We want a self-driving mobility-support robot for railway stations. It's a low deck with an upright back that carries a traveller's luggage, or a seated passenger, from gate to platform. Station staff are short-handed, and people with heavy bags or tired legs are the ones left waiting. It should carry 100 kg at a walking pace (1.1 m/s or better) and run five hours on a charge, at about 200 W on average. The depot's chargers mean a 24 V system.

Floors are hard, often wet, with 1:12 ramps and 10 mm sills. It has to pass a 900 mm gate and stay under 1.1 m long so it can share a lift. Keep it under 1.55 m high so people can see over it, and under 120 kg. People will lean on it: a steady 300 N shove forwards at the top of the back mustn't tip it when it's empty, and any handrail must take 600 N downwards. It must see stairs and platform edges in time to stop, on ramps too. Staff need to stop it by hand or from a distance, and one person must be able to push a dead one out of the way. It should look friendly, and be easy to spot in a crowd.

We'll build about 20 a year. We're a small special-machine builder, so hard moulds will never pay for themselves, and our fitters put each one together with hand tools. It's a premium product: safety and easy service come before cost, but don't waste money.

## Design

## What the station asks of the base

I budget 90 kg empty. Adding up the pieces gives nearer 102 kg, still to be weighed, so I size the drive for 200 kg laden.

- **Ramp:** 1,962 N / 12 = 163 N. Rolling drag at 2% adds 39 N, and 0.5 m/s² adds 100 N. That is 302 N, or 15 N·m at each of two 200 mm wheels.
- **Sill, 10 mm:** a drive wheel carrying 630 N needs 630 × 0.0436 m = 27 N·m.
- **Shove:** 300 N at 1.208 m is 362 N·m, and the empty weight must resist it.

## Keeping weight on the driven wheels

| Choice | Taken | Alternative | Why it loses |
|---|---|---|---|
| Drive | two driven wheels, castors | four mecanum wheels | four motors and brakes for sideways travel that nobody asked for; small rollers meet the sills |
| Rear castors | 16 mm off the floor | on the floor | at a ramp's foot the body bridges 658 mm and leaves 12 mm under the drive wheels; their arms droop 4.5 mm |
| Tipping support | fixed rollers under the nose | front castors further forward | within this 952 mm length they touch at x 334, which holds 883 × 0.319 / 1.208 = 233 N; even 1,100 mm gives only 287 N |
| Frame | bolted slotted profile | welded tube | needs a welding jig, and machining afterwards for the drive pivots |
| End covers | vacuum-formed | injection-moulded | 20 a year can't carry the mould |

Here x runs forward from the middle of the base. The drive wheels stand at x −150. The front castors trail to x 282 and share the weight with them. The rear castors stop backward tipping, and otherwise touch only at a ramp's foot or, when laden, on a sill.

## The shove at the top of the back

The mass centre is estimated at x 15, 300 mm up. On the front castors alone the robot lifts its drive wheels at 883 × 0.267 / 1.208 = 195 N. Two 50 mm rollers at x 450 therefore hang 15 mm clear of the floor. They pass a 10 mm sill by 5 mm. At a ramp's foot the floor rises 168 / 12 = 14 mm under them. The 1 mm left can go in tyre squash or a braking dive, so that has to be tried on a ramp.

The robot leans about 5° before they land, and about 6° once their bridge has bent under the load (estimate), which shortens the lever to 405 mm. The price is two small rollers showing under the nose.

## One sprung drive module per side

- **Motor:** 1.27 N·m × 25 × 0.9 gives a good 28 N·m at the wheel, 56 N·m peak, against 15 and 27 needed. 3,000 / 25 = 120 rpm gives 1.25 m/s. The motors lie lengthwise, which leaves the middle free for the battery.
- **Brake:** 1 N·m × 25 at each wheel gives 500 N at the floor, three times the ramp's pull. It closes by spring when power fails.
- **Arm:** 130 mm from pivot to axle, swinging 2° down and 8° up. A 90 N/mm spring, 360 N as fitted, gives about 310 N per wheel empty and 630 N laden.
- **Shaft:** 20 mm, in two sealed 6004 bearings, so the gearhead carries no wheel load. A sill may put 1.6 kN on the wheel (estimate). With 26 mm overhang that is 42 N·m, or 53 MPa at the outer bearing.

Two plates carry the arm's pivot. Shoulder screws in reamed holes locate them on the frame rail.

## Deck, back and hoop

The 6 mm deck lies on a steel ring of 30 mm square tube and four posts. Two outriggers run under the back's feet, so the deck plate doesn't carry the back alone. The shove puts 300 × 0.848 / 2 = 127 N·m into the foot of each back post. At 6 × 44 mm that is 66 MPa, and about 71 at the lower bolt hole.

The padded hoop reaches 263 mm behind its feet. 600 N there gives 79 N·m per leg, or 86 MPa in 27 × 2 mm tube. If someone hangs on one end, a single leg may take nearly all of it, up to 172 MPa. Its feet stand outside the ring, so the deck around them bends.

The post screws pass through hollow tube, so they get 10 N·m and no more.

## Pieces for twenty robots a year

| Family | Material | Process and what it asks |
|---|---|---|
| Rails, cross members, legs | aluminium 6063-T6 | sawn profile; cross members' and legs' cores tapped M8 |
| Bridges, roller bracket, tray, shelf, belly plate, top cover, side carriers | aluminium 5052-H32 | laser, bend or roll; constant thickness |
| Back plate, ribs, face carrier | aluminium 5052-H32 | laser, roll, weld |
| Deck | aluminium 6061-T6 | laser, tail rolled up |
| Swing arms | aluminium 6061-T6 | milled from the block |
| Adapters, deck posts | aluminium 6061-T6 | turned |
| Shafts, hubs | steel C45 | turned; keyways |
| Pivot pins, strut sleeves | stainless 303 | turned |
| Cheeks, deck ring, hoop, back posts and feet | steel S235 | laser or tube, welded where joined |
| End covers, back shell | ABS | vacuum-formed, 3° draft, routed |
| Side rims | PETG | vacuum-formed |
| Panels, lenses | acrylic | laser; lamp lenses bent hot |
| Sensor bar and caps, pods, lamp housings | PA12 | nylon powder printing; bosses and ducts built in |

Motors, gearheads, brakes, dampers, wheels, castors, rollers, sensors, computer and servo drives are bought. The control and LED boards are our own.

## Seeing an edge and stopping

Two laser scanners, eight sonars and a depth camera watch for people. Four sensors under the deck's corners look 30° down, out to 2 m, for stairs and edges. Two more look straight down through holes in the rear nose. They hang from the rear bridges, so the cover comes off without a lead.

With 100 kg against the back the drive wheels keep 920 N. I estimate a stop from full speed in 0.5 m on the level and 0.95 m down 1:12, both at friction 0.6.

A stop button on the bar and a radio receiver each open the safety relay. That cuts motor torque and closes the brakes. A pull knob at the rear frees both brakes through Bowden cables.

## Power and cable runs

The 25.6 V, 42 Ah battery sits low at the rear, against the weight of the back. 1,075 Wh / 200 W = 5.4 h. Each motor's cables have a slack loop at the swing arm. Everything for the deck and bar passes one sealed plug in the top cover. From there one sheathed loom runs to the back and bar, and two thinner leads to the radio and the sonars.

## Building and servicing it

The order is frame, drive modules, bridges with castors and electronics, power tray, top cover and belly plate, side lights, battery and end covers, then the deck with its back. Each end cover draws off after two screws. With its leads off, two more free the battery, which slides out on its strap. The deck lifts off after one plug and four screws.

## Verdicts

- **100 kg payload:** drive sized for it; deck to be load-tested.
- **Speed:** met on the level, 1.25 m/s against 1.1; ramps are taken slowly, at a speed still to be set. If it is under 1.1 m/s, the buyer has to be asked.
- **Five hours at 200 W, 24 V:** 24 V met; five hours not shown. They take 1,000 of the 1,075 Wh, which leaves 7% for ageing and for what the battery holds back. Its usable capacity at the end of its life has to be settled, and a larger battery fitted if that is under 1,000 Wh.
- **1:12 ramp:** torque met, 15 N·m of 28; wet grip to be tested.
- **10 mm sills:** to be taken rolling, and to be tested. From standstill with the load against the back, the castors need 1,042 × 0.65 / 920, a friction of about 0.74 where I count on 0.6, and 34 N·m at each drive wheel, which is within the peak. Stopped against a sill, it backs off 0.4 m by itself and takes a run at 0.5 m/s. That brings 200 × 0.5² / 2 = 25 J. Lifting the castors takes 1,042 × 0.01 = 10 J, so half may be lost in the blow, even with no help from the motors.
- **Size:** met, 744 mm wide (gate 900), 952 long (limit 1,100), 1,370 high (limit 1,550).
- **Mass under 120 kg:** met at either figure; to be weighed.
- **300 N shove:** missed. At 90 kg it holds 883 × 0.405 / 1.212 = 295 N, and about 270 N with the front castors turned forward. At 102 kg these become about 335 and 309 N. Pushed at the sensor bar, 1.309 m up, the 309 N falls to about 285, so ballast and feet have to be worked out for that height. Weigh it, tilt-test it, and add ballast if it comes out light. Long before that, at 122 N, its braked wheels keep only (883 × 0.267 − 122 × 1.208) / 0.432 = 205 N and slide at friction 0.6, so it rolls away from whoever leans on it. It needs two rubber feet between the rollers, in line with them and hung as low, that press down whenever it stands and take the weight off the front castors; on a dead robot one person must be able to lift them by hand. What presses them down, and how they lift, has to be worked out. 300 / 883 then asks a friction of 0.34.
- **600 N on the rail:** tube met, 172 MPa at worst against a yield of 235; the welds at the hoop's feet and the deck around them have to be worked out, then tested.
- **Stopping at edges:** missed while anyone stands on the deck, otherwise to be tested. On a wet ramp (friction 0.4) I expect 1.75 m, close to the sensors' 2 m, so ramps are taken slowly. A passenger standing at the back needs more than 2 m, so standing isn't allowed, and a sensor looking back over the deck must keep it from driving while anyone stands there. How it tells a standing passenger from a seated one, or from tall luggage, has to be worked out. The rear nose hides 0.35 m of floor from the deck's sensors, so it backs at 0.3 m/s at most. An edge already hidden when it sets off is left to the two sensors in the nose, 276 mm behind the drive wheels' axle. From 0.3 m/s I expect a stop in 1.75 × (0.3 / 1.25)² = 0.10 m on a wet ramp, and 0.03 m more for the delay.
- **Stop by hand and from a distance:** provided; to be tested.
- **Pushing a dead robot:** I expect under 40 N on the level; to be tested.
- **Wet floors:** the drive wheels' bearings and the deck plug are sealed, tray sides keep spray off; to be tested.
- **Friendly and easy to spot:** lit face, side panels, lamps and bar ends; to be judged in a crowd.
- **20 a year without hard moulds:** met, our plastic pieces are vacuum-formed, cut or printed.
- **Hand tools:** enough for the screws and plugs; bearings, bushes, sleeves, dowel pins, clinch nuts and clinch standoffs need a press, so they have to be pressed in before the fitters start. A trial build has to confirm the rest.
- **Cost:** not costed.

The model that follows has neither the front feet nor the sensor over the deck. Both hold up its release.

design.py (build123d, millimetres) builds the pieces and their assembly, and ends with product, the parts list, where each made piece names the folder of its shop programs. Its other words: bodies: what moves as one, the first standing still; joins: how the copies of a body hold; joints: a tree, each at 0 in the pose drawn; stops: copies that meet at the end of a range; loops: pins that close a linkage; couples: gears, screws, belts and cables; rolls: how it runs on the floor; springs: their two ends; cables: drawn only; order: each copy with the way it comes from, and how far; show: about six seconds of the product at work; along: threaded on before the wire is fixed; carries: the load of its use; yearly: how many are made in a year; spec: the ratings, loads, sizes and flows of such a product; drives: what moves each axis; tools: tool points with their payload. Part 1 of 5:

FILE: design.py
"""Station mobility-support robot: two sprung drive wheels and four castors under a deck with a back. +x is the way that it faces."""

import functools
import math

from build123d import *


# Base covers
BASE_Z, BASE_Y = 152, 345  # height of the noses' axes; half the width over the covers
NOSE_X, NOSE_R, NOSE_EDGE, SEAM_X = 356, 120, 20, 346
NOSE_DRAFT, WALL, GLUE = 3, 3, 0.15
TOP_T, TOP_SKIRT_Z, TOP_SCREW_X, TOP_SCREW_Y = 2, 236, -240, 40
BASE_TOP = BASE_Z + NOSE_R
LAMP_Y, LAMP_RISE, LAMP_L, LAMP_H = 184, 11, 244, 88
LENS_T, LENS_L, LENS_ARC = 3, 260, 52
TUB_L, TUB_H, TUB_FLOOR, LAMP_BOARD_X = 258, 98, 78, 60
COVER_RIB_T, COVER_RIB_X, COVER_RIBS_Y, COVER_RIB_BAND, COVER_RIB_WAY = 5, 80, (98, 311), 30, (24, 72)
COVER_SCREW_X, COVER_SCREW_Y, COVER_BLOCK, COVER_PLAY, NOTCH_PLAY, NOTCH_TOP = 335, 160, (48, 30, 14), 0.5, 4.5, 64
SERVICE_Y, SERVICE_RISE, SERVICE_BOX, SERVICE_WINDOW, SERVICE_PANEL, SERVICE_PITCH = 236, 36, (136, 78), (124, 64), 72, 60
SERVICE_FOOT, SERVICE_FOOT_T, SERVICE_SCREWS = 46, 5, [(-60, 56), (60, 56)]  # sideways, and out from the nose's axis
BELLY_Z, BELLY_T, BELLY_R, BELLY_TOP, BELLY_SCREW_Z, BELLY_SCREWS_X = 38, 2, 35, 98, 87, (-180, 60, 180)
EDGE_BREAK = 0.4  # on both sides of the deck, the back plate and the belly plate

# Side lights
PETAL_X, PETAL_OUT, PETAL_R, PETAL_EYE, PETAL_TURN = 350, 41, 25, 30, 40
RIM_R, RIM_H, RIM_SLOPE, RIM_EDGE, RIM_T, RIM_WINDOW = 101, 20, 25, 25, 2, 67
PANEL_R, PANEL_T, CARRIER_T = 72, 3, 2
PANEL_HOLE = 5.5  # for M4, with room for the acrylic to grow when warm
PANEL_SCREWS = [(x, y) for x in (-236, 0, 236) for y in (-49, 49)]
PETALS = [(-PETAL_X, 0), (PETAL_X, 0)]
POINT_PITCH, POINT_FIRST, POINT_ROW, POINT_D = 129, -154, 34, 10
POINTS = [(s * (POINT_FIRST + k * POINT_PITCH), s * POINT_ROW) for s in (1, -1) for k in range(4)]
PETAL_BOARD_D, PETAL_BOARD_BORE, PETAL_BOARD_HOLES, BOARD_T, BOARD_LIFT = 116, 9, [(0, -44), (0, 44)], 1.6, 8
LAMP_BOARD, LAMP_BOARD_HOLES = (44, 30), [(-17, 0), (17, 0)]

# Frame of 40 x 40 slotted profile, slot 8
PROFILE, SLOT, LIP, SLOT_W, SLOT_DEEP, CORE = 40, 8.2, 4.5, 20, 12.2, 6.8
FRAME_TOP = BASE_TOP - TOP_T
FRAME_Z, FRAME_UNDER = FRAME_TOP - PROFILE / 2, FRAME_TOP - PROFILE
RAIL_L, RAIL_Y = 680, 205
CROSS_X, MIDDLE_X, CROSS_L = 225, 75, 2 * RAIL_Y - PROFILE
SINK_D, SINK, CORE_TAP, FRAME_WASHER_T, PLAIN_WASHER_T = 17, 13, 24, 2, 1.6
SUNK_M8 = 17.92  # countersink for ISO 10642
LEG_PAIR = (265, 320)  # two legs over each castor take a sill's blow as a couple
BRIDGE_T, BRIDGE_R, BRIDGE_END, BRIDGE_EDGE, BRIDGE_CORNER = 8, 12, 58, 372, 320
FRONT_BRIDGE, REAR_BRIDGE, REAR_WAIST, REAR_TUNNEL, REAR_WING = (228, BRIDGE_EDGE), (-428, -245), (-258, 226), 88, (106, 306)
BRIDGE_SCREWS = {"front": [(260, 197), (300, 197)], "rear": [(-300, 183), (-272, 183)]}  # x and z, in the bent ends

# Plate castors, as sold; z is their mounting face. The rear pair only stops tipping: it runs clear of the floor, so that the drive wheels keep their load
# The front pair touches 432 ahead of the drive wheels. With 100 kg against the back these keep 920 N, and stop it from 1.25 m/s in 0.5 m, or 0.95 m down 1:12 (friction 0.6).
# Rated for sills of 10 mm.
FRONT_CASTOR = dict(x=320, y=RAIL_Y, z=155, d=125, w=37, h=155, plate=(100, 85, 3), holes=(80, 60, 9), trail=38, hub=44, axle=10, race=64, race_h=11)
REAR_CASTOR = dict(x=-338, y=RAIL_Y, z=141, d=100, w=32, h=125, plate=(100, 85, 3), holes=(80, 60, 9), trail=38, hub=44, axle=10, race=64, race_h=10)
FORK_T = 2.5

ROLLER_X, ROLLER_CLEAR = 450, 15
ROLLER_D, ROLLER_W, ROLLER_HUB, ROLLER_BORE, ROLLER_RING, ROLLER_SEAT = 50, 20, 22, 8, 12.5, 22  # as sold, on two 608 bearings
ROLLER_Z = ROLLER_CLEAR + ROLLER_D / 2
ANTI_TIP_X, ANTI_TIP_Y, ANTI_TIP_SKIRT, ANTI_TIP_EYE_R = (270, BRIDGE_EDGE), 90, 46, 17  # their bracket, of the bridges' plate: its web, half its width, the straight top and the end of each leg
ANTI_TIP_AXLE_L, ANTI_TIP_EDGE, ANTI_TIP_SCREW_Y, DOWEL_D, DOWEL_PLAY = 45, 14, 45, 8, 0.4
ANTI_TIP_SCREWS = [(x, s * ANTI_TIP_SCREW_Y) for x in (ANTI_TIP_X[0] + ANTI_TIP_EDGE, ANTI_TIP_X[1] - ANTI_TIP_EDGE) for s in (1, -1)]
ANTI_TIP_PINS = [(sum(ANTI_TIP_X) / 2, s * ANTI_TIP_SCREW_Y) for s in (1, -1)]
ROLLER_Y = ANTI_TIP_Y - BRIDGE_T - PLAIN_WASHER_T - ROLLER_HUB / 2
ROLLER_SLOT_TOP, ROLLER_SLOT_R = 86, 12  # in the end cover's underside

# Drive wheels
AXLE_X, WHEEL_D, WHEEL_W, WHEEL_Y = -150, 200, 50, 262
AXLE_Z = WHEEL_D / 2

# Drive module, about the axle, with z outward from the arm's inner face
ARM_L, ARM_T, ARM_HUB_R, ARM_EYE_R, BOSS_D, BOSS_END = 130, 37.6, 44, 18, 56, 60
ARM_Y, PIVOT_X = RAIL_Y - ARM_T / 2, AXLE_X + ARM_L
DROOP, BUMP = -2, 8
LUG, LUG_R, LUG_T = (10, 62), 13, 11.6
BEARING_BORE, BEARING_D, BEARING_W, BEARING_RING, BEARING_LIP = 20, 42, 12, 27, 36  # 6004-2RS
BEARINGS_Z, END_FLOAT = (2, 44), 0.15
SEAT_END = BEARINGS_Z[1] + BEARING_W
SPACER_D, SPACER_L = 26, BEARINGS_Z[1] - BEARINGS_Z[0] - BEARING_W
ADAPTER_T, ADAPTER_PCD, GEAR_PCD, GEAR_PILOT, ADAPTER_SINK = 14, 72, 64, 50, 6.5
GEAR_BOX, GEAR_L, GEAR_OUT_D, RATIO = 76, 74, 30, 25
INPUT_Z = -ADAPTER_T - GEAR_L / 2
MOTOR_X, MOTOR_SQUARE, MOTOR_L, MOTOR_PCD, MOTOR_PILOT, MOTOR_SHAFT, MOTOR_FLANGE = 108, 60, 98, 70, 50, 14, 8  # 60 mm servo flange
BRAKE_D, BRAKE_L, BRAKE_PCD, BRAKE_BORE, BRAKE_DISC, BRAKE_PLATE, BRAKE_SLEEVE, BRAKE_HUB = 56, 29, 48, 8, 5, 3, 5.5, 14
LEVER_Z, LEVER_L, LEVER_END, LEVER_T, RELEASE_PULL = 13, 70, 76, 3, 8  # the brake's hand release
ENCODER_D, ENCODER_L, ENCODER_FLANGE, ENCODER_HUB, ENCODER_SCREW_Z = 38, 22, 1.5, 14, 6.5
HUB_Z, HUB_D, HUB_FLANGE, HUB_L, HUB_PILOT, WHEEL_PCD, WHEEL_WEB, TREAD = 62, 78, 10, 26, 40, 62, 10, 15
SHAFT_START, COLLAR_L, SHAFT_SHOULDER, SHAFT_END, SHAFT_THREAD, SLIDING_D, PRESS_D = -84, 6, 87, 112, 12, 19.98, 20.01
RELIEF_D, RELIEF_W, CENTRE_HOLE, WASHER_D, WASHER_T = 9.4, 3, 3, 36, 6
KEY, KEY_DEEP, HUB_KEYWAY = 6, 3.5, 12.8  # DIN 6885 keyway for a 20 mm shaft
SHAFT_KEYS = {"hub": (74, 20), "gearhead": (-50, 32)}  # middle and length
PIN_D, PIN_PLAY, PIN_HEAD, PIN_HEAD_T, BUSH_D, BUSH_L = 12, 0.04, 18, 4, 14, 15
CHEEK_T, CHEEK_R, CHEEK_BOLTS_X, FITTED_D = 6, 19, (-60, 20), 10  # H7 in cheeks and rail, for ISO 7379 shoulder screws that locate the pivot
STRUT_TOP, STRUT_FOOT = (-15, 203), (AXLE_X + LUG[0], AXLE_Z + LUG[1])
STRUT_L = math.dist(STRUT_TOP, STRUT_FOOT)
EYE_W, EYE_OD, EYE_EDGE, SLEEVE_D, SLEEVE_HEAD = 14, 18, 1, 11.95, 16  # an eye is 21.6 over its corners, and passes the 22.4 core of the M24 x 1.5 preload nut
SLEEVE_PRESS_D, SLEEVE_TAP = 12.03, 12  # the lower sleeve is r6 in the H7 of the arm's lug
DAMPER_D, DAMPER_L, NUT_AT, NUT_T, PISTON_AT = 24, 84, 20, 7, 58
SPRING_D, SPRING_WIRE, SPRING_L, SPRING_FREE, SPRING_COILS = 38, 6.5, 84, 88, 6.5  # 90 N/mm, 360 N as fitted: level when empty, 310 N on each wheel; 6.5 lower and 630 N with the payload

# Battery and electronics
TRAY_Z, TRAY_T, TRAY_R, TRAY_X, TRAY_Y, TRAY_FLANGE = 48, 3, 4, (-370, 226), 70, 36
TRAY_SIDES, TRAY_STEPS, TRAY_EAR = (-343, 200), [(-250, 80), (-40, 22)], 27  # from each step's x on, the sides are that high
TRAY_SCREWS = {"front": [(248, -45), (248, 45)], "rear": [(x, y) for y in (100, -100) for x in (-333, -260)]}
BATTERY, BATTERY_X, POLE, BATTERY_PLAY = (240, 156, 160), -216, (52, 135), 4
STRAP_T, STRAP_W, STRAP_FOOT, STRAP_HEIGHT = 3, 50, 22, BATTERY[2] + BATTERY_PLAY
BATTERY_PAD = (120, 12, 6)  # foam in the play all round, squeezed by a third
CLINCH = {4: (5.4, 7.9), 5: (6.4, 8.7)}  # hole and body of the self-clinching nuts
STRAP_END = BATTERY[0] / 2 + BATTERY_PLAY + STRAP_T + STRAP_FOOT
STRAP_SCREWS, KEEPER_SCREWS = ([(BATTERY_X + x, y) for y in (-14, 14)] for x in (10 - STRAP_END, STRAP_END + 9))
KEEPER_L, KEEPER_LIP, KEEPER_H = 16, 14, 10
DRIVE, DRIVES, DRIVE_HOLES = (112, 66, 32), [(158, 37), (158, -37)], [(-50, 0), (50, 0)]
SHELF, SHELF_X, MOUNT_H = (118, 330, 2), 285, 15
MOUNTS = [(x, y) for x in (255, 325) for y in (-155, 155)]
SHELF_Z = FRONT_CASTOR["z"] + BRIDGE_T + MOUNT_H
COMPUTER, COMPUTER_Y, COMPUTER_HOLES = (117, 112, 40), -90, [(-40, -30), (40, 30)]
CONTROL, CONTROL_Y = (170, 76), 59
CONTROL_HOLES = [(x, y) for x in (-80, 80) for y in (-33, 33)] + [(-20, 20), (30, 10), (-12, -21), (40, -26)]  # the inner ones take the plugs' push
POWER_ROW, POWER_FIRST, POWER_PITCH, SIGNAL_ROW = 30, -52, 10, -31
SWITCHED = {"right side": 1, "head lamp": 4, "eye": 2, "cap": 2, "left side": 1, "coil": 1}  # each output's sockets, one for every lead
POWER_SOCKETS = [f"{output} {n + 1}" for output, count in SWITCHED.items() for n in range(count)] + ["stop relay"]
SIGNAL_SOCKETS = {"charger": -68, "freewheel": -58, "bus": -38, "front scanner": -20, "rear scanner": -10, "radio": 0, "USB": 22, "CAN": 50}
SOCKETS = {"supply": (-78, 14), "floor": (-78, -8), **{name: (POWER_FIRST + k * POWER_PITCH, POWER_ROW) for k, name in enumerate(POWER_SOCKETS)}, "SWD": (74, 10), **{name: (x, SIGNAL_ROW) for name, x in SIGNAL_SOCKETS.items()}}
POWER_AT = {"Fuse holder": (-388, 133), "Contactor": (-322, 136), "Precharge resistor": (-270, 136), "Distributor": (-388, -133)}  # on the rear bridges
TRAY_AT = {"Converter": (-14, 0), "Safety relay": (58, 0)}
POWER_HOLES = {"Fuse holder": [(-25, 0), (25, 0)], "Contactor": [(0, -25), (0, 25)], "Precharge resistor": [(-10, -20), (10, 20)], "Distributor": [(-25, 0), (25, 0)],
               "Converter": [(0, -40), (0, 40)], "Safety relay": [(0, -50), (0, 50)]}
SCANNER_X, SCANNER_W, SCANNER_Z, SCANNER_HOLES = 295, 50, 236, [(-20, -20), (20, 20)]
BRACKET_T, BRACKET_W, BRACKET_SCREW_Y = 3, 100, 38
GASKET_W, GASKET_T, GASKET_GRIP = 66, 2, 0.6
HANGER_Y, HANGER_T, HANGER_ROOM, HANGER_X = 104, 5, (40, 42), (13, 25)  # cable hooks under the cross members
LOOM_BASE, LOOM_DECK, LOOM_D, LOOM_Z = (150, 48), (358, 48), 12, 308  # the plug stands in both scanners' blind sectors, and the loom runs above their plane
SOCKET_D, SOCKET_FLAT, PLUG_FOOT, PLUG_OD, GLAND_D = 28, 13, 5, 36, 20
CARRIER_WAY, CARRIER_HOLE, RADIO_HOLE, NECK_HOLE = 130, 16, 10, 20

# Deck
DECK_Z, DECK_T, MAT_T, DECK_Y, DECK_FRONT, DECK_CORNER = 354, 6, 5, 350, 405, 60
TAIL_X, TAIL_R, TAIL_ANGLE, TAIL_L, TAIL_CORNER = -305, 100, 55, 42, 40
DECK_TOP = DECK_Z + DECK_T
PLUG_D = 20  # over the posts' screws
RING_X, RING_R, TUBE, TUBE_WALL, TUBE_EDGE = 60, 260, 30, 2, 3
RING_ACCESS = 16  # the nuts lie inside the tube, so that they can't crush it
OUTRIGGER_END, OUTRIGGER_HOLE = 400, 16
POST_D, POST_L, POST_SPIGOT = 40, DECK_Z - TUBE - BASE_TOP, 20
FRONT_POSTS, REAR_POSTS = [(CROSS_X, -90), (CROSS_X, 90)], [(-100, -RAIL_Y), (-100, RAIL_Y)]
POD_R, POD, POD_LEAN, POD_ANGLES = 340, (60, 54, 40), 6, (20, 70, 110, 160, 200, 250, 290, 340)
SONAR_D, SONAR_Z, POD_SCREWS, POD_WAY = 14, -18, [(-38, -17), (-38, 17)], -52
# From the deck's corners the drop sensors see the floor, and what lies on it, from 0.1 m beyond the front nose out to 2 m, and round to both sides; a laden stop takes 0.6 m with its delay.
DROPS, DROP_PITCH, DROP_Z, DROP_LENS = [(385, 295, 20), (-285, 240, 160)], 30, -18, 10  # x, y and heading of the left ones; how far they look down
DROP, DROP_HOLES, DROP_WALL, DROP_HOLDER, DROP_FOOT_T, DROP_FOOT_HOLES = (14, 30, 8), [(0, -11), (0, 11)], 2.5, (30, 37, 26), 4, [(-22, -10), (-22, 10)]
# Two more look straight down through the rear nose, at floor that it hides from the others. Their holders hang from the rear bridges.
FLOOR_AT, FLOOR_W, FLOOR_DEEP, FLOOR_FOOT, FLOOR_FEET = (-426, 124), 34, 66, 30, [(-21, -11), (-21, 11)]  # the left one's lens; the holder's width, height, reach forward and screws
FLOOR_WAY, FLOOR_WINDOW = (14, 30), 30  # the leads' hole and its height over the holder's underside; the hole in the cover
RADIO, RADIO_AT, RADIO_HOLES, AERIAL_L, AERIAL_OUT, AERIAL_LEAN = (84, 78, 32), (66, -218), [(-26, 14), (26, 14)], 176, 46, 5

# Hoop
HOOP_X, HOOP_Y, HOOP_D, HOOP_WALL, PAD_D = -105, 295, 27, 2, 53
HOOP_RISE, HOOP_R, HOOP_ANGLE, HOOP_RUN, HOOP_CORNER = 54, 240, 72, 42, 60
FOOT_D, FOOT_T, FOOT_SPIGOT, FOOT_STUD, CONE_L, CONE_D = 44, 8, 20, 20, 24, (40, 28)

# Back
BACK_X, BACK_T, LINER_T, BACK_Y, BACK_CORNER = 322, 5, 10, 345, 78
BACK_BEND_Z, BACK_R, BACK_ANGLE, BACK_RUN = 620, 1265, 23, 122
BACK_LOW = DECK_TOP + MAT_T + 0.5
RIB_Y, RIB_T, RIB_FRONT, RIB_LOW, RIB_BOLTS_Z = 235, 5, 372, 385, (410, 600)
BACK_POST_X, BACK_POST_W, BACK_POST_T, BACK_POST_L = 350, (44, 28), 6, 250
BACK_FOOT_X, BACK_FOOT_W, BACK_FOOT_T, BACK_FOOT_HOLES = (-24, 52), 72, 8, [(x, y) for x in (-10, 38) for y in (-23, 23)]  # about its post
BACK_POSTS = [(BACK_POST_X, s * (RIB_Y - BACK_POST_T / 2)) for s in (1, -1)]
SHELL_DEEP, SHELL_EDGE, SHELL_DRAFT, SHELL_LIP, SHELL_ROOT, SHELL_GATE = 90, 34, 3, 14, 3, (270, 373.5)
FACE_AT, FACE_LEAN, FACE_W, FACE_H, FACE_R, FACE_FLARE = (323, 0, 920), 14, 360, 455, 35, 18
FACE_SCREWS = [(x, y) for x in (-155, 155) for y in (-187, 187)]
EYES, EYE = [(-79, 0), (79, 0)], (84, 106)
WINDOW, FACE_CARRIER_H, FACE_CARRIER_T, CUP_DEEP, SHELL_HOLE = (282, 138, 20), 430, 3, 26, 6.5
BLOCK_Z, BLOCK_Y = 480, 322

# Sensor bar
BAR_AT, BAR_D, BAR_L, BAR_WALL, CAP_L = (158, 0, 1309), 68, 296, 3, 34
CAP_SPIGOT, CAP_SCREW_R = 12, BAR_D / 2 - 0.3  # a screw from behind holds each cap
LENSES_Y, LENSES_Z, LENS_D = (-108, -53, -26), -7, 15
STOP_Y, KNOB_Y, KNOB_D, KNOB_H = 85, -65, 22, 15
STOP_SEAT = BAR_D / 2 + 0.5
SEAT, SEAT_HOLES, SEAT_OPENING, STOP_D, STOP_LUG = (34, 50, 2), [(0, -20), (0, 20)], 29, 16, (1.5, 9.6)
SPEAKER_Y, SPEAKER_D, SPEAKER_L = 28, 36, 12
CAMERA_SCREWS, CAMERA_FLOOR = [(8, -118), (8, -62)], -18
NECK_Y, NECK_T, NECK_SCREWS, NECK_WAY = 40, 22, [(x, y) for x in (-28, 28) for y in (68, 104)], (0, 86)


def sin(degrees):
    return math.sin(math.radians(degrees))


def cos(degrees):
    return math.cos(math.radians(degrees))


def tan(degrees):
    return math.tan(math.radians(degrees))


def circle_of(d, count, first=0, centre=(0, 0)):
    return [(centre[0] + d / 2 * cos(first + 360 * k / count), centre[1] + d / 2 * sin(first + 360 * k / count)) for k in range(count)]


def moved(points, by):
    return [(x + by[0], y + by[1]) for x, y in points]


def castor_holes(c):
    return [(c["x"] + i * c["holes"][0] / 2, s * c["y"] + j * c["holes"][1] / 2) for s in (1, -1) for i in (-1, 1) for j in (-1, 1)]


def castor_sweep(c):
    return c["trail"] + c["d"] / 2


def unit_screws(units):
    return [p for name, place in units.items() for p in moved(POWER_HOLES[name], place)]


def strut_at(angle):
    """From its foot to its top, with the arm swung up by that angle."""
    pivot = Vector(PIVOT_X, AXLE_Z)
    return Vector(STRUT_TOP) - pivot - (Vector(STRUT_FOOT) - pivot).rotate(Axis.Z, -angle)


# Planes that features stand on
FACE = Plane(FACE_AT, (0, 1, 0), (cos(FACE_LEAN), 0, sin(FACE_LEAN)))  # the front of the face panel
CROWN = Plane((BACK_X - BACK_R + BACK_R * cos(BACK_ANGLE), 0, BACK_BEND_Z + BACK_R * sin(BACK_ANGLE)), (0, 1, 0), (cos(BACK_ANGLE), 0, sin(BACK_ANGLE)))  # the back plate's straight top
BACK_TOP = CROWN.from_local_coords((0, BACK_RUN)).Z
INPUT = Plane((0, 0, INPUT_Z), (0, 0, -1), (1, 0, 0))  # the motor's axis in the drive module
ACROSS = Plane((0, 0, 0), (0, 0, 1), (0, 1, 0))  # along +y; points on it are (z, x)
LAMP_ANGLE = math.degrees(math.asin(LAMP_RISE / NOSE_R))
RING_BOLTS = circle_of(2 * RING_R, 4, 0, (RING_X, 0))
LEGS_X = [s * x for s in (1, -1) for x in LEG_PAIR]
FRONT_LEGS, REAR_LEGS = ([(end * x, s * RAIL_Y) for s in (1, -1) for x in LEG_PAIR] for end in (1, -1))
BACK_BOLTS = [p for post in BACK_POSTS for p in moved(BACK_FOOT_HOLES, post)]
OUTRIGGER_Y = BACK_POSTS[0][1] + BACK_FOOT_HOLES[0][1]  # under the feet's inner bolts
INNER_BOLTS, OUTER_BOLTS = ([p for p in BACK_BOLTS if (abs(p[1]) == OUTRIGGER_Y) == inner] for inner in (True, False))
DROP_HOLDERS = [Pos(x, s * y, DECK_Z) * Rot(0, 0, s * heading) for s in (1, -1) for x, y, heading in DROPS]
DROP_FACE = Plane((0, 0, DROP_Z), (sin(DROP_PITCH), 0, cos(DROP_PITCH)), (-cos(DROP_PITCH), 0, sin(DROP_PITCH)))  # a holder's front, with z pointing in
LEVER_SWING = math.degrees(math.asin(RELEASE_PULL / LEVER_L))
HOOP_FEET = [(HOOP_X, -HOOP_Y), (HOOP_X, HOOP_Y)]
PODS = [Pos(RING_X, 0, DECK_Z) * Rot(0, 0, a) * Pos(POD_R, 0, 0) for a in POD_ANGLES]
POD_HOLES = [tuple((pod * Pos(*p)).position)[:2] for pods, holes in ((PODS, POD_SCREWS), (DROP_HOLDERS, DROP_FOOT_HOLES)) for pod in pods for p in holes]
STRUT_IN, STRUT_OUT = STRUT_L - strut_at(BUMP).length, strut_at(DROOP).length - STRUT_L
STRUT_SWING = [math.copysign(strut_at(0).get_angle(strut_at(end)), end) for end in (DROOP, BUMP)]


# Features that many pieces have
def outline(points, plane=Plane.XY):
    with BuildSketch(plane) as sketch:
        with BuildLine():
            Polyline(*points, close=True)
        make_face()
    return sketch.sketch


def turned(*points, mode=Mode.ADD):
    """Revolves a profile of (radius, z) about z."""
    revolve(outline(points, Plane.XZ), Axis.Z, mode=mode)


def boss(d, low, high, at=((0, 0),), on=Plane.XY, mode=Mode.ADD):
    with Locations(*[on.location * Pos(x, y, (low + high) / 2) for x, y in at]):
        Cylinder(d / 2, high - low, mode=mode)


def bore(d, low, high, at=((0, 0),), on=Plane.XY):
    boss(d, low, high, at, on, Mode.SUBTRACT)


def block(xs, ys, zs, corner=0, on=Plane.XY, mode=Mode.ADD):
    with BuildSketch(on.offset(zs[0])) as sketch:
        with Locations((sum(xs) / 2, sum(ys) / 2)):
            size = abs(xs[1] - xs[0]), abs(ys[1] - ys[0])
            RectangleRounded(*size, corner) if corner else Rectangle(*size)
    extrude(sketch.sketch, zs[1] - zs[0], dir=on.z_dir, mode=mode)


def pocket(xs, ys, zs, corner=0, on=Plane.XY):
    block(xs, ys, zs, corner, on, Mode.SUBTRACT)


def span(size, middle=0):
    return middle - size / 2, middle + size / 2


def folded(points, t, radii, plane=Plane.XZ):
    """The section of a bent sheet: points run along one face, the metal lies to their left, and radii are the inside radii at the corners."""
    face = [Vector(*p) for p in points]
    ways = [(b - a).normalized() for a, b in zip(face, face[1:])]
    lefts = [Vector(-w.Y, w.X) for w in ways]
    mitres = [lefts[0], *((a + b) / (1 + a.dot(b)) for a, b in zip(lefts, lefts[1:])), lefts[-1]]
    other = [p + m * t for p, m in zip(face, mitres)]
    with BuildSketch(plane) as sketch:
        with BuildLine():
            Polyline(*face, *other[::-1], close=True)
        make_face()
        for k, r in enumerate(radii, 1):
            inner, outer = (other, face) if ways[k - 1].cross(ways[k]).Z > 0 else (face, other)
            for corner, radius in ((inner[k], r), (outer[k], r + t)):
                fillet(sketch.vertices().sort_by_distance(corner)[0], radius)
    return sketch.sketch


def keyway(width, length, plane):
    """A slot with round ends along the plane's x, from the plane outward."""
    with BuildSketch(plane) as sketch:
        SlotOverall(length, width)
    extrude(sketch.sketch, 10, dir=plane.z_dir, mode=Mode.SUBTRACT)


def countersink(d, clear, at, on, depth):
    """For an ISO 10642 screw whose head lies flush with the plane."""
    with Locations(*[on.location * Pos(*p) for p in at]):
        CounterSinkHole(clear / 2, 1.12 * d, depth, 90)


# ---------------------------------------------------------------- frame
def profile_outline():
    half, side = PROFILE / 2, []
    floor, lip = half - SLOT_DEEP, half - LIP
    groove = [(SLOT / 2, half), (SLOT / 2, lip), (SLOT_W / 2, lip), (SLOT_W / 2, lip - 2.5), (floor - 3, floor)]
    for x, y in [(half - 2, half), *groove, *[(-x, y) for x, y in groove[::-1]], (2 - half, half)]:
        side.append(Vector(x, y))
    return [tuple(p.rotate(Axis.Z, a))[:2] for a in (0, 90, 180, 270) for p in side]


def profile(length):
    """Along x, with a plain bore through its core."""
    with BuildPart() as bar:
        extrude(outline(profile_outline(), Plane.YZ), length / 2, both=True)
        bore(CORE, *span(length), on=Plane.YZ)
    return bar.part


def tapped_profile(length):
    with BuildPart() as bar:
        add(profile(length))
        for end in (-length / 2, length / 2):
            bore(8, *span(2 * CORE_TAP, end), on=Plane.YZ)
    return bar.part


def make_rail():
    with BuildPart() as rail:
        add(profile(RAIL_L))
        bore(9, *span(PROFILE), [(0, x) for x in (-CROSS_X, MIDDLE_X, CROSS_X)], ACROSS)
        bore(FITTED_D, *span(PROFILE), [(0, x) for x in CHEEK_BOLTS_X], ACROSS)
        bore(9, *span(PROFILE), [(x, 0) for x in LEGS_X])
        bore(SINK_D, PROFILE / 2 - SINK, PROFILE / 2, [(x, 0) for x in LEGS_X])
    return rail.part


def make_cross_member():
    return tapped_profile(CROSS_L)


def leg_length(castor):
    return FRAME_UNDER - castor["z"] - BRIDGE_T


def make_front_leg():
    return tapped_profile(leg_length(FRONT_CASTOR))


def make_rear_leg():
    return tapped_profile(leg_length(REAR_CASTOR))


def bridge(section, xs, castor, legs, end):
    """A plate under the legs, bent up at the side to carry the side lights. The end cover's ribs bear on its outer edge."""
    outer = math.copysign(1, castor["x"])
    with BuildPart() as plate:
        extrude(folded(section, BRIDGE_T, [BRIDGE_R] * (len(section) - 2), Plane.YZ.offset(xs[0])), xs[1] - xs[0], dir=(1, 0, 0))
        for s in (-1, 1):  # room for the end cover's sides
            pocket((outer * RAIL_L / 2, outer * RAIL_L), (s * BRIDGE_CORNER, s * 2 * BASE_Y), (0, BRIDGE_END), 4)
        bore(9, 0, BRIDGE_T, castor_holes(castor))
        countersink(8, 9, [(x, -y) for x, y in legs], Plane((0, 0, 0), (1, 0, 0), (0, 0, -1)), BRIDGE_T)
        bore(5, 0, BRIDGE_T, TRAY_SCREWS[end])
        bore(6, -BASE_Y, BASE_Y, [(z - castor["z"], x) for x, z in BRIDGE_SCREWS[end]], ACROSS)
    return plate.part


def make_front_bridge():
    with BuildPart() as plate:
        add(bridge([(-BASE_Y, BRIDGE_END), (-BASE_Y, 0), (BASE_Y, 0), (BASE_Y, BRIDGE_END)], FRONT_BRIDGE, FRONT_CASTOR, FRONT_LEGS, "front"))
        bore(4, 0, BRIDGE_T, MOUNTS)
        bore(9, 0, BRIDGE_T, ANTI_TIP_SCREWS)
        bore(DOWEL_D, 0, BRIDGE_T, ANTI_TIP_PINS)  # H7
    return plate.part


POWER_SCREWS = unit_screws(POWER_AT)
SERVICE_HOLES = [(-NOSE_X - out, s * SERVICE_Y + side) for s in (-1, 1) for side, out in SERVICE_SCREWS]


def rear_bridge():
    """The left one. The battery slides out between the two, and each has a wing for a service pod."""
    with BuildPart() as plate:
        add(bridge([(REAR_TUNNEL, 0), (BASE_Y, 0), (BASE_Y, BRIDGE_END)], REAR_BRIDGE, REAR_CASTOR, REAR_LEGS[:2], "rear"))
        pocket((REAR_WAIST[0], 0), (REAR_WAIST[1], 2 * BASE_Y), (0, BRIDGE_END), 8)  # room for the drive wheel
        for ys in ((0, REAR_WING[0]), (REAR_WING[1], 2 * BASE_Y)):  # the cover's ribs pass on both sides of the wing
            pocket((-RAIL_L, -BRIDGE_EDGE), ys, (0, BRIDGE_T), 2)
        fillet(plate.edges().filter_by(Axis.Z).group_by(Axis.X)[0], 8)
        bore(5, 0, BRIDGE_T, SERVICE_HOLES)
        bore(4, 0, BRIDGE_T, [(FLOOR_AT[0] - x, FLOOR_AT[1] + y) for x, y in FLOOR_FEET])
    return plate.part


def make_left_bridge():
    with BuildPart() as plate:
        add(rear_bridge())
        bore(4, 0, BRIDGE_T, POWER_SCREWS)
    return plate.part


def make_right_bridge():
    with BuildPart() as plate:
        add(rear_bridge())
        mirror(about=Plane.XZ, mode=Mode.REPLACE)
        bore(4, 0, BRIDGE_T, POWER_SCREWS)
    return plate.part


def make_castor_plate(c):
    (length, width, t), (along, across, hole) = c["plate"], c["holes"]
    floor = t + c["race_h"] + FORK_T + 0.2
    with BuildPart() as plate:
        block(span(length), span(width), (-t, 0), 2.5 * t)
        with GridLocations(along, across, 2, 2):
            Hole(hole / 2)
        pin, race = c["axle"] / 2 + 1, -t - 0.45 * c["race_h"]  # upper ball race and king pin
        turned((0, -t), (0.36 * c["race"], -t), (0.46 * c["race"], race), (pin, race), (pin, -floor), (pin + 3, -floor), (pin, -floor - 3), (0, -floor - 3))
    return plate.part


def make_castor_fork(c):
    top, axle, wide = -c["plate"][2] - c["race_h"], c["d"] / 2 - c["h"], c["hub"] + 2 * FORK_T
    with BuildPart() as fork:
        section = [(wide / 2, -c["h"]), (wide / 2, top), (-wide / 2, top), (-wide / 2, -c["h"])]
        extrude(folded(section, FORK_T, [4, 4], Plane.YZ), c["d"], both=True)
        with BuildSketch(Plane.XZ):
            with BuildLine():
                Polyline((c["race"] / 2, top), (-c["race"] / 2, top), (-c["trail"] - 13, axle), (-c["trail"] - 6, axle - 12), (-c["trail"] + 9, axle - 10), (c["race"] / 2, top - c["race_h"]), close=True)
            make_face()
        extrude(amount=wide, both=True, mode=Mode.INTERSECT)
        turned((0, top), (c["race"] / 2, top), (0.46 * c["race"], top + c["race_h"] / 2), (0, top + c["race_h"] / 2))  # lower ball race
        bore(c["axle"] + 2.2, top - 5, 0)
        boss(c["axle"], *span(wide + 1.6 * c["axle"]), [(axle, -c["trail"])], ACROSS)
        for s in (-1, 1):  # bolt head and nut
            with BuildSketch(Plane((-c["trail"], s * wide / 2, axle), (1, 0, 0), (0, s, 0))):
                RegularPolygon(0.8 * c["axle"], 6, major_radius=False)
            extrude(amount=0.65 * c["axle"])
    return fork.part


def make_castor_wheel(c):
    with BuildPart() as wheel:
        Cylinder(c["d"] / 2, c["w"])
        fillet(wheel.edges().filter_by(GeomType.CIRCLE), 0.16 * c["w"])
        for s in (-1, 1):
            bore(0.7 * c["d"], *span(0.6 * c["w"], s * c["w"] / 2))
        boss(1.8 * c["axle"] + 4, *span(c["hub"] - 0.4))
        bore(c["axle"] + 0.1, *span(c["hub"]))
    return wheel.part


def make_roller_bracket():
    """A channel under the front bridge. Its two legs reach forward and down between the castors, and carry a roller each."""
    (rear, front), skirt, axle = ANTI_TIP_X, -ANTI_TIP_SKIRT, Vector(ROLLER_X, ROLLER_Z - FRONT_CASTOR["z"])
    low = axle.Y - ROLLER_D / 2

    def tangent(x, side):
        way = Vector(x, skirt) - axle
        return axle + (way.normalized() * ANTI_TIP_EYE_R).rotate(Axis.Z, side * math.degrees(math.acos(ANTI_TIP_EYE_R / way.length)))

    with BuildPart() as bracket:
        channel = [(ANTI_TIP_Y, low), (ANTI_TIP_Y, 0), (-ANTI_TIP_Y, 0), (-ANTI_TIP_Y, low)]
        extrude(folded(channel, BRIDGE_T, [BRIDGE_R] * 2, Plane.YZ.offset(rear)), ROLLER_X + ROLLER_D / 2 - rear, dir=(1, 0, 0))
        with BuildSketch(Plane.XZ) as leg:
            with BuildLine():
                under, over = tangent(rear, 1), tangent(front, -1)
                Polyline(over, (front, skirt), (front, 0), (rear, 0), (rear, skirt), under)
                ThreePointArc(under, axle + (ANTI_TIP_EYE_R, 0), over)
            make_face()
            fillet([v for v in leg.vertices() if abs(v.Y - skirt) < 0.01], BRIDGE_R)
        extrude(amount=ANTI_TIP_Y, both=True, mode=Mode.INTERSECT)
        bore(9, -BRIDGE_T, 0, ANTI_TIP_SCREWS)
        bore(DOWEL_D + DOWEL_PLAY, -BRIDGE_T, 0, ANTI_TIP_PINS)
        for s in (1, -1):
            countersink(8, 9, [(0, 0)], Plane((axle.X, s * ANTI_TIP_Y, axle.Y), (1, 0, 0), (0, s, 0)), BRIDGE_T)
    return bracket.part


def make_anti_tip_roller():
    with BuildPart() as roller:
        Cylinder(ROLLER_D / 2, ROLLER_W)
        fillet(roller.edges().filter_by(GeomType.CIRCLE), 3)
        bore(ROLLER_RING + 0.1, *span(ROLLER_W))
        for s in (-1, 1):  # the bearings' shields lie in from the faces
            bore(ROLLER_SEAT, *span(1, s * ROLLER_W / 2))
    return roller.part


def make_anti_tip_sleeve():
    """The roller's inner rings and the spacer between them, which its screw clamps."""
    return make_ring(ROLLER_RING, ROLLER_BORE + 0.1, *span(ROLLER_HUB))


# ---------------------------------------------------------------- drive module
ARM_SCREWS, GEAR_SCREWS, WHEEL_SCREWS = circle_of(ADAPTER_PCD, 4), circle_of(GEAR_PCD, 4, 45), circle_of(WHEEL_PCD, 6, 30)
MOTOR_SCREWS, BRAKE_SCREWS = circle_of(MOTOR_PCD, 4, 45), circle_of(BRAKE_PCD, 3, 90)
ARM_POCKET = (78, 52, 24, 12)  # middle, length, width, depth


def arm_outline(lug=True):
    slope = math.degrees(math.asin((ARM_HUB_R - ARM_EYE_R) / ARM_L))
    hub, eye = (ARM_HUB_R * sin(slope), ARM_HUB_R * cos(slope)), (ARM_L + ARM_EYE_R * sin(slope), ARM_EYE_R * cos(slope))
    with BuildSketch() as sketch:
        with BuildLine():
            Line(hub, eye)
            ThreePointArc(eye, (ARM_L + ARM_EYE_R, 0), (eye[0], -eye[1]))
            Line((eye[0], -eye[1]), (hub[0], -hub[1]))
            ThreePointArc((hub[0], -hub[1]), (-ARM_HUB_R, 0), hub)
        make_face()
        if lug:
            with Locations((LUG[0], LUG[1] / 2)):
                SlotCenterToCenter(LUG[1], 2 * LUG_R, rotation=90)
            roots = [sketch.vertices().sort_by_distance((LUG[0] + s * LUG_R, ARM_HUB_R - 2))[0] for s in (-1, 1)]
            fillet(roots, 9)
    return sketch.sketch


def make_right_arm():
    with BuildPart() as arm:
        extrude(arm_outline(), LUG_T, dir=(0, 0, 1))
        extrude(arm_outline(lug=False), ARM_T, dir=(0, 0, 1))
        boss(BOSS_D, ARM_T, BOSS_END)
        seat = BEARING_D / 2  # H7, for both 6004 bearings
        turned((0, 0), (seat + 0.5, 0), (seat, 0.5), (seat, SEAT_END), (BEARING_LIP / 2, SEAT_END), (BEARING_LIP / 2, BOSS_END), (0, BOSS_END), mode=Mode.SUBTRACT)
        with Locations((ARM_L, 0)):
            with Locations(Rot(180, 0, 0), Pos(0, 0, ARM_T)):
                CounterSinkHole(BUSH_D / 2, BUSH_D / 2 + 0.5, ARM_T, 90)
        bore(6.6, 0, ARM_T, ARM_SCREWS)
        with Locations(Pos(*LUG) * Rot(180, 0, 0)):
            CounterSinkHole(PIN_D / 2, PIN_D / 2 + 0.5, LUG_T, 90)
        middle, length, width, depth = ARM_POCKET
        for zs in ((0, depth), (ARM_T - depth, ARM_T)):
            pocket(span(length, middle), span(width), zs, 9)
    return arm.part


def make_left_arm():
    with BuildPart() as arm:
        add(make_right_arm())
        mirror(about=Plane.XZ, mode=Mode.REPLACE)
    return arm.part


def make_adapter():
    spigot, recess, lip, end = BEARING_D / 2 - 0.02, GEAR_PILOT / 2, BEARING_LIP / 2, BEARINGS_Z[0] - END_FLOAT
    with BuildPart() as adapter:
        turned((lip, end), (spigot - 0.3, end), (spigot, end - 0.3), (spigot, 0), (ARM_HUB_R - 0.5, 0), (ARM_HUB_R, -0.5), (ARM_HUB_R, 0.5 - ADAPTER_T),
               (ARM_HUB_R - 0.5, -ADAPTER_T), (recess + 0.5, -ADAPTER_T), (recess, 0.5 - ADAPTER_T), (recess, 3.5 - ADAPTER_T), (lip, 3.5 - ADAPTER_T))
        bore(6, -ADAPTER_T, 0, ARM_SCREWS)
        bore(6.6, -ADAPTER_T, 0, GEAR_SCREWS)
        bore(11, -ADAPTER_SINK, 0, GEAR_SCREWS)
    return adapter.part


def make_bearing_inner():
    with BuildPart() as ring:
        boss(BEARING_RING, 0, BEARING_W)
        bore(BEARING_BORE, 0, BEARING_W)
    return ring.part


def make_bearing_outer():
    with BuildPart() as ring:
        boss(BEARING_D, 0, BEARING_W)
        chamfer(ring.edges().filter_by(GeomType.CIRCLE), 0.3)
        bore(BEARING_RING + 0.2, 0, BEARING_W)
        for z in (0, BEARING_W):  # the seals lie in from the faces
            bore(BEARING_LIP - 1, *span(0.6, z))
    return ring.part


def sleeve(outer, inner, length, edge=0.3):
    with BuildPart() as tube:
        boss(outer, 0, length)
        chamfer(tube.edges().filter_by(GeomType.CIRCLE), edge)
        bore(inner, 0, length)
    return tube.part


def make_inner_spacer():
    return sleeve(SPACER_D, BEARING_BORE + 0.2, SPACER_L)


def make_outer_spacer():
    return sleeve(BEARING_D - 0.2, BEARING_LIP, SPACER_L)


def make_hub_spacer():
    return sleeve(SPACER_D, BEARING_BORE + 0.2, HUB_Z - SEAT_END)


def shaft_profile():
    slide, press, collar, thread, relief = SLIDING_D / 2, PRESS_D / 2, SPACER_D / 2, SHAFT_THREAD / 2, RELIEF_D / 2
    inner, outer = BEARINGS_Z[0] - COLLAR_L, BEARINGS_Z[0]
    return [(slide - 1, SHAFT_START), (slide, SHAFT_START + 1), (slide, inner), (collar, inner), (collar, outer), (press, outer), (press, SEAT_END), (slide, SEAT_END + 1),
            (slide, SHAFT_SHOULDER - 1), (slide - 1, SHAFT_SHOULDER), (relief, SHAFT_SHOULDER), (relief, SHAFT_SHOULDER + RELIEF_W), (thread, SHAFT_SHOULDER + RELIEF_W),
            (thread, SHAFT_END - 1.2), (thread - 1.2, SHAFT_END)]


def make_wheel_shaft():
    with BuildPart() as shaft:
        centre = CENTRE_HOLE * tan(30)
        turned((0, SHAFT_START + CENTRE_HOLE), (centre, SHAFT_START), *shaft_profile(), (centre, SHAFT_END), (0, SHAFT_END - CENTRE_HOLE))
        for middle, length in SHAFT_KEYS.values():
            keyway(KEY, length, Plane((BEARING_BORE / 2 - KEY_DEEP, 0, middle), (0, 0, 1), (1, 0, 0)))
    return shaft.part


def make_key(size, length):
    with BuildPart() as key:
        with BuildSketch():
            SlotOverall(length, size)
        extrude(amount=size)
    return key.part


def make_hub():
    flange, pilot, hole = HUB_D / 2, HUB_PILOT / 2 - 0.02, BEARING_BORE / 2
    with BuildPart() as hub:
        turned((hole + 0.5, 0), (flange - 0.5, 0), (flange, 0.5), (flange, HUB_FLANGE - 0.5), (flange - 0.5, HUB_FLANGE), (pilot, HUB_FLANGE), (pilot, HUB_L - 1), (pilot - 1, HUB_L),
               (hole + 0.5, HUB_L), (hole, HUB_L - 0.5), (hole, 0.5))
        pocket((0, HUB_KEYWAY), span(KEY), (0, HUB_L))
        bore(6, 0, HUB_FLANGE, WHEEL_SCREWS)
    return hub.part


def make_hub_washer():
    return sleeve(WASHER_D, SHAFT_THREAD + 0.5, WASHER_T, 0.5)


def make_wheel_centre():
    rim, (low, high), web = WHEEL_D / 2 - TREAD, span(WHEEL_W), HUB_Z + HUB_FLANGE - WHEEL_Y + ARM_Y
    with BuildPart() as centre:
        turned((HUB_PILOT / 2, web), (rim - 14, web), (rim - 7, web - 6), (rim - 5, low), (rim, low), (rim, high), (rim - 5, high), (rim - 7, web + WHEEL_WEB + 6), (rim - 14, web + WHEEL_WEB),
               (HUB_PILOT / 2, web + WHEEL_WEB))
        bore(6.6, low, high, WHEEL_SCREWS)
        bore(22, low, high, circle_of(112, 6))
    return centre.part


def make_tyre():
    with BuildPart() as tyre:
        Cylinder(WHEEL_D / 2, WHEEL_W)
        fillet(tyre.edges().filter_by(GeomType.CIRCLE), 6)
        bore(WHEEL_D - 2 * TREAD, *span(WHEEL_W))
    return tyre.part


def make_gearhead_case():
    inner, outer = -ADAPTER_T - GEAR_L, -ADAPTER_T
    with BuildPart() as case:
        block(span(GEAR_BOX), span(GEAR_BOX), (inner, outer), 8)
        boss(GEAR_PILOT - 0.04, outer, outer + 2.5)
        boss(62, GEAR_BOX / 2, MOTOR_X - 16, on=INPUT)  # planetary stage
        block(span(62), span(62), (MOTOR_X - 16, MOTOR_X), 4, INPUT)
        bore(66, inner + 6, outer - 14)
        bore(GEAR_OUT_D + 0.1, inner, 0)
        bore(46, 20, MOTOR_X - 34, on=INPUT)
        bore(22.1, 20, MOTOR_X, on=INPUT)
        bore(MOTOR_PILOT, MOTOR_X - 3.5, MOTOR_X, on=INPUT)
        bore(5, MOTOR_X - 12, MOTOR_X, MOTOR_SCREWS, INPUT)
        bore(6, outer - 12, outer, GEAR_SCREWS)
    return case.part


def make_gearhead_output():
    inner, outer, r = -ADAPTER_T - GEAR_L, -ADAPTER_T, GEAR_OUT_D / 2
    with BuildPart() as output:  # hollow shaft with its bevel wheel
        turned((10, inner), (r, inner), (r, inner + 6.1), (r + 3, inner + 6.1), (r + 3, inner + 9), (r, inner + 9), (r, INPUT_Z + 7.5), (17, INPUT_Z + 7.5), (30, INPUT_Z + 11.5), (30, INPUT_Z + 19),
               (r + 3, INPUT_Z + 19), (r + 3, outer - 14.1), (r, outer - 14.1), (r, outer + 1), (10, outer + 1))
        pocket((0, HUB_KEYWAY), span(KEY), (inner, 0))
    return output.part

def make_gearhead_input():
    with BuildPart() as train:  # from the axle toward the motor: bevel pinion, planet stage, keyed sleeve
        turned((0, 17), (7, 17), (11, 30), (6, 30), (6, 42), (22, 42), (22, MOTOR_X - 34.1), (11, MOTOR_X - 34.1), (11, MOTOR_X - 4), (0, MOTOR_X - 4))
        bore(MOTOR_SHAFT, MOTOR_X - 31, MOTOR_X)
        pocket(span(5), (0, 9.3), (MOTOR_X - 31, MOTOR_X))
    return train.part


def make_motor_case():
    with BuildPart() as case:
        block(span(MOTOR_SQUARE), span(MOTOR_SQUARE), (0, MOTOR_L), 3)
        bore(11, MOTOR_FLANGE, MOTOR_L, MOTOR_SCREWS)
        bore(11, MOTOR_FLANGE, MOTOR_L, circle_of(MOTOR_PCD + 10, 4, 45))
        boss(MOTOR_PILOT - 0.04, -3, 0)
        block((MOTOR_SQUARE / 2, MOTOR_SQUARE / 2 + 12), span(32), (68, 90), 2)  # sockets for power and Hall sensors
        bore(5.5, 0, MOTOR_FLANGE, MOTOR_SCREWS)
        bore(54, 12, MOTOR_L - 14)
        bore(MOTOR_SHAFT + 0.1, -3, 12)
        bore(BRAKE_BORE + 0.1, 12, MOTOR_L)
        bore(3, MOTOR_L - 12, MOTOR_L, circle_of(BRAKE_PCD, 3, 180))
    return case.part


def make_motor_stator():
    with BuildPart() as stator:
        turned((15.5, 24), (17, 24), (18, 16), (25, 16), (26, 24), (27, 24), (27, 72), (26, 72), (25, 80), (18, 80), (17, 72), (15.5, 72))
    return stator.part


MOTOR_KEY = Plane((0, MOTOR_SHAFT / 2 - 3, -17), (0, 0, 1), (0, 1, 0))
BRAKE_KEY = Plane((1.2 - BRAKE_BORE / 2, 0, MOTOR_L + 5), (0, 0, 1), (-1, 0, 0))


def make_motor_rotor():
    shaft, tail, end = MOTOR_SHAFT / 2, BRAKE_BORE / 2, MOTOR_L + BRAKE_L + ENCODER_L - 3
    with BuildPart() as rotor:
        turned((0, -30), (shaft - 0.5, -30), (shaft, -29.5), (shaft, 12.1), (9, 12.1), (9, 24), (15, 24), (15, 72), (9, 72), (9, MOTOR_L - 14.1), (tail, MOTOR_L - 14.1), (tail, end - 0.5), (tail - 0.5, end), (0, end))
        keyway(5, 20, MOTOR_KEY)
        keyway(2, 8, BRAKE_KEY)
    return rotor.part


def make_brake_body():
    low = BRAKE_DISC + BRAKE_PLATE + 0.15
    with BuildPart() as body:
        boss(BRAKE_D, low, BRAKE_L)
        chamfer(body.edges().group_by(Axis.Z)[-1], 0.5)
        boss(BRAKE_SLEEVE, 0, low, BRAKE_SCREWS)
        block(span(6), (-BRAKE_D / 2 - 5, -BRAKE_D / 2 + 1), (12, 17))  # lead outlet
        boss(4, *span(BRAKE_D + 9), [(0, LEVER_Z)], Plane.YZ)  # the release lever's pins
        block(span(12), (BRAKE_D / 2 - 1, LEVER_END), (LEVER_Z + LEVER_END * sin(LEVER_SWING) + LEVER_T / 2 * cos(LEVER_SWING), BRAKE_L - 0.5))  # its stop, and the seat of the cable's sheath
        bore(3, 0, BRAKE_L, [(0, LEVER_L)])
        bore(BRAKE_HUB + 1, 0, BRAKE_L)
        bore(3.2, 0, BRAKE_L, BRAKE_SCREWS)
    return body.part


def make_brake_lever():
    """A yoke that lifts the brake's plate off the disc; the brake's own springs bring it back."""
    side = BRAKE_D / 2 + 2  # the motor's screws pass inside it
    with BuildPart() as lever:
        block(span(2 * side + 5), (-5, side + 6), span(7, LEVER_Z), 2)
        block(span(12), (side, LEVER_END), span(LEVER_T, LEVER_Z))
        pocket(span(2 * side), (-6, side + 1), (0, BRAKE_L))
        bore(4.1, *span(2 * BRAKE_D), [(0, LEVER_Z)], Plane.YZ)
        bore(2, 0, BRAKE_L, [(0, LEVER_L)])
    return lever.part


def make_brake_plate():
    with BuildPart() as plate:
        boss(BRAKE_D - 1, BRAKE_DISC, BRAKE_DISC + BRAKE_PLATE)
        bore(BRAKE_HUB + 1, 0, BRAKE_L)
        bore(BRAKE_SLEEVE + 0.4, 0, BRAKE_L, BRAKE_SCREWS)
    return plate.part


def make_brake_disc():
    with BuildPart() as disc:
        boss(BRAKE_PCD - BRAKE_SLEEVE - 2, 0, BRAKE_DISC)
        boss(BRAKE_HUB, 0, 10)
        bore(BRAKE_BORE, 0, 10)
        pocket(span(2), (0, BRAKE_BORE / 2 + 1), (0, 10))
    return disc.part


def make_encoder_case():
    with BuildPart() as case:
        boss(ENCODER_D, 0, ENCODER_L)
        fillet(case.edges().group_by(Axis.Z)[-1], 2)
        boss(BRAKE_D, 0, ENCODER_FLANGE)
        block(span(10), (-ENCODER_D / 2 - 6, -ENCODER_D / 2 + 1), (8, 18))  # socket
        bore(ENCODER_D - 4, 3, ENCODER_L - 2)
        bore(ENCODER_HUB + 0.1, 0, 3)
        bore(3.4, 0, ENCODER_D, [(0, ENCODER_SCREW_Z)], Plane.YZ)  # for the set screw's key
        bore(3.4, 0, ENCODER_FLANGE, BRAKE_SCREWS)
    return case.part


def make_encoder_disc():
    with BuildPart() as disc:
        boss(ENCODER_HUB, 0.5, 14)
        boss(ENCODER_D - 6, 10, 11)
        bore(BRAKE_BORE + 0.02, 0, 14)
        bore(3, 0, ENCODER_HUB, [(0, ENCODER_SCREW_Z)], Plane.YZ)
    return disc.part


def make_cheek():
    first, last = (x - PIVOT_X for x in CHEEK_BOLTS_X)
    bolts, top = FRAME_Z - AXLE_Z, FRAME_TOP - 3 - AXLE_Z
    with BuildPart() as cheek:
        with BuildSketch() as sketch:
            with BuildLine():
                Polyline((-CHEEK_R, 0), (-CHEEK_R, 60), (first - 15, bolts - 20), (first - 15, top), (last + 15, top), (last + 15, bolts - 20), (CHEEK_R, 0))
                ThreePointArc((CHEEK_R, 0), (0, -CHEEK_R), (-CHEEK_R, 0))
            make_face()
            fillet(sketch.vertices().group_by(Axis.Y)[-1], 6)
        extrude(amount=CHEEK_T, dir=(0, 0, 1))
        bore(PIN_D, 0, CHEEK_T)
        bore(FITTED_D, 0, CHEEK_T, [(first, bolts), (last, bolts)])
        bore(8.4, 0, CHEEK_T, [(STRUT_TOP[0] - PIVOT_X, STRUT_TOP[1] - AXLE_Z)])
    return cheek.part


PIN_L, PIN_TAP = PROFILE + 2 * CHEEK_T, 14


def make_pivot_pin():
    r, head = (PIN_D - PIN_PLAY) / 2, PIN_HEAD / 2
    with BuildPart() as pin:
        turned((0, -PIN_HEAD_T), (head - 0.5, -PIN_HEAD_T), (head, 0.5 - PIN_HEAD_T), (head, 0), (r, 0), (r, PIN_L - 0.8), (r - 0.8, PIN_L), (3, PIN_L), (3, PIN_L - PIN_TAP), (2.5, PIN_L - PIN_TAP),
               (2.5, PIN_L - PIN_TAP - 4), (0, PIN_L - PIN_TAP - 4.9))
    return pin.part


def make_pivot_bush():
    with BuildPart() as bush:
        turned((PIN_D / 2, -1), (10, -1), (10, 0), (BUSH_D / 2 + 0.02, 0), (BUSH_D / 2 + 0.02, BUSH_L - 1.8), (BUSH_D / 2 - 0.3, BUSH_L - 1), (PIN_D / 2, BUSH_L - 1))
    return bush.part


def top_hat(head, stem):
    """A sleeve for a damper's eye: its head lies below z = 0."""
    r = SLEEVE_D / 2
    with BuildPart() as hat:
        turned((4.2, -head), (SLEEVE_HEAD / 2, -head), (SLEEVE_HEAD / 2, 0), (r, 0), (r, stem - 0.3), (r - 0.3, stem), (4.2, stem))
    return hat.part


EYE_ROOM = EYE_W + 0.4
UPPER_HEAD, LOWER_HEAD = (PROFILE - EYE_ROOM) / 2, 3


def make_upper_sleeve():
    return top_hat(UPPER_HEAD, EYE_ROOM / 2)


def make_lower_sleeve():
    """Pressed through the arm's lug up to its head, it is the pin of the damper's lower eye. The screw in its end only keeps the eye on."""
    r, press, head, end = SLEEVE_D / 2, SLEEVE_PRESS_D / 2, SLEEVE_HEAD / 2, LUG_T + EYE_ROOM
    with BuildPart() as pin:
        turned((2.5, -LOWER_HEAD), (head, -LOWER_HEAD), (head, 0), (press, 0), (press, LUG_T - 0.5), (r, LUG_T), (r, end - 0.8), (r - 0.8, end), (3, end), (3, end - SLEEVE_TAP), (2.5, end - SLEEVE_TAP))
    return pin.part


def make_damper_body():
    with BuildPart() as body:
        boss(EYE_OD, *span(EYE_W), on=ACROSS)
        chamfer(body.edges().filter_by(GeomType.CIRCLE), EYE_EDGE)
        boss(EYE_W - 3, 0, 14)
        boss(DAMPER_D, 14, DAMPER_L)
        bore(PIN_D, *span(EYE_W), on=ACROSS)
        bore(18.1, PISTON_AT - STRUT_IN, PISTON_AT + 8 + STRUT_OUT)  # the piston's ends are the bump and droop stops
        bore(8.1, PISTON_AT, DAMPER_L)
    return body.part


def make_damper_rod():
    seat = NUT_AT + NUT_T + SPRING_L
    with BuildPart() as rod:
        turned((0, PISTON_AT), (9, PISTON_AT), (9, PISTON_AT + 8), (4, PISTON_AT + 8), (4, seat - 4), (DAMPER_D / 2, seat - 4), (DAMPER_D / 2, seat), (SPRING_D / 2, seat), (SPRING_D / 2, seat + 3), (6, seat + 5), (6, STRUT_L), (0, STRUT_L))
        boss(EYE_OD, *span(EYE_W), [(STRUT_L, 0)], ACROSS)
        bore(PIN_D, *span(EYE_W), [(STRUT_L, 0)], ACROSS)
    return rod.part


def make_preload_nut():
    with BuildPart() as nut:
        boss(SPRING_D, 0, NUT_T)
        chamfer(nut.edges().group_by(Axis.Z)[0], 2)
        with Locations((0, 0, NUT_T / 2)), PolarLocations(SPRING_D / 2, 4):
            Box(4, 5, NUT_T, mode=Mode.SUBTRACT)
        bore(DAMPER_D, 0, NUT_T)
    return nut.part


def make_spring():
    """The coil's envelope at its fitted length."""
    with BuildPart() as spring:
        boss(SPRING_D, 0, SPRING_L)
        bore(SPRING_D - 2 * SPRING_WIRE, 0, SPRING_L)
    return spring.part


# ---------------------------------------------------------------- battery and electronics
DRIVE_SCREWS = [p for at in DRIVES for p in moved(DRIVE_HOLES, at)] + unit_screws(TRAY_AT)


def make_battery_tray():
    """Open at the rear, where the battery slides in. Its sides keep the wheels' spray off."""
    (rear, front), (ear, flange) = TRAY_X, [c["z"] - TRAY_T - TRAY_Z for c in (REAR_CASTOR, FRONT_CASTOR)]
    side = BATTERY[1] / 2 + BATTERY_PLAY + TRAY_T
    with BuildPart() as tray:
        hat = [(-side - TRAY_EAR, ear), (-side, ear), (-side, 0), (side, 0), (side, ear), (side + TRAY_EAR, ear)]
        extrude(folded(hat, TRAY_T, [TRAY_R] * 4, Plane.YZ.offset(TRAY_SIDES[0])), TRAY_SIDES[1] - TRAY_SIDES[0], dir=(1, 0, 0))
        for x, high in TRAY_STEPS:
            pocket((high, 2 * ear), (x, 2 * front), span(2 * BASE_Y), 5, ACROSS)
        extrude(folded([(rear, 0), (front, 0), (front, flange), (front + TRAY_FLANGE, flange)], TRAY_T, [TRAY_R] * 2), TRAY_Y, both=True)
        bore(5.5, ear, flange + TRAY_T, TRAY_SCREWS["front"] + TRAY_SCREWS["rear"])
        bore(CLINCH[5][0], 0, TRAY_T, STRAP_SCREWS + KEEPER_SCREWS)
        bore(CLINCH[4][0], 0, TRAY_T, DRIVE_SCREWS)
    return tray.part
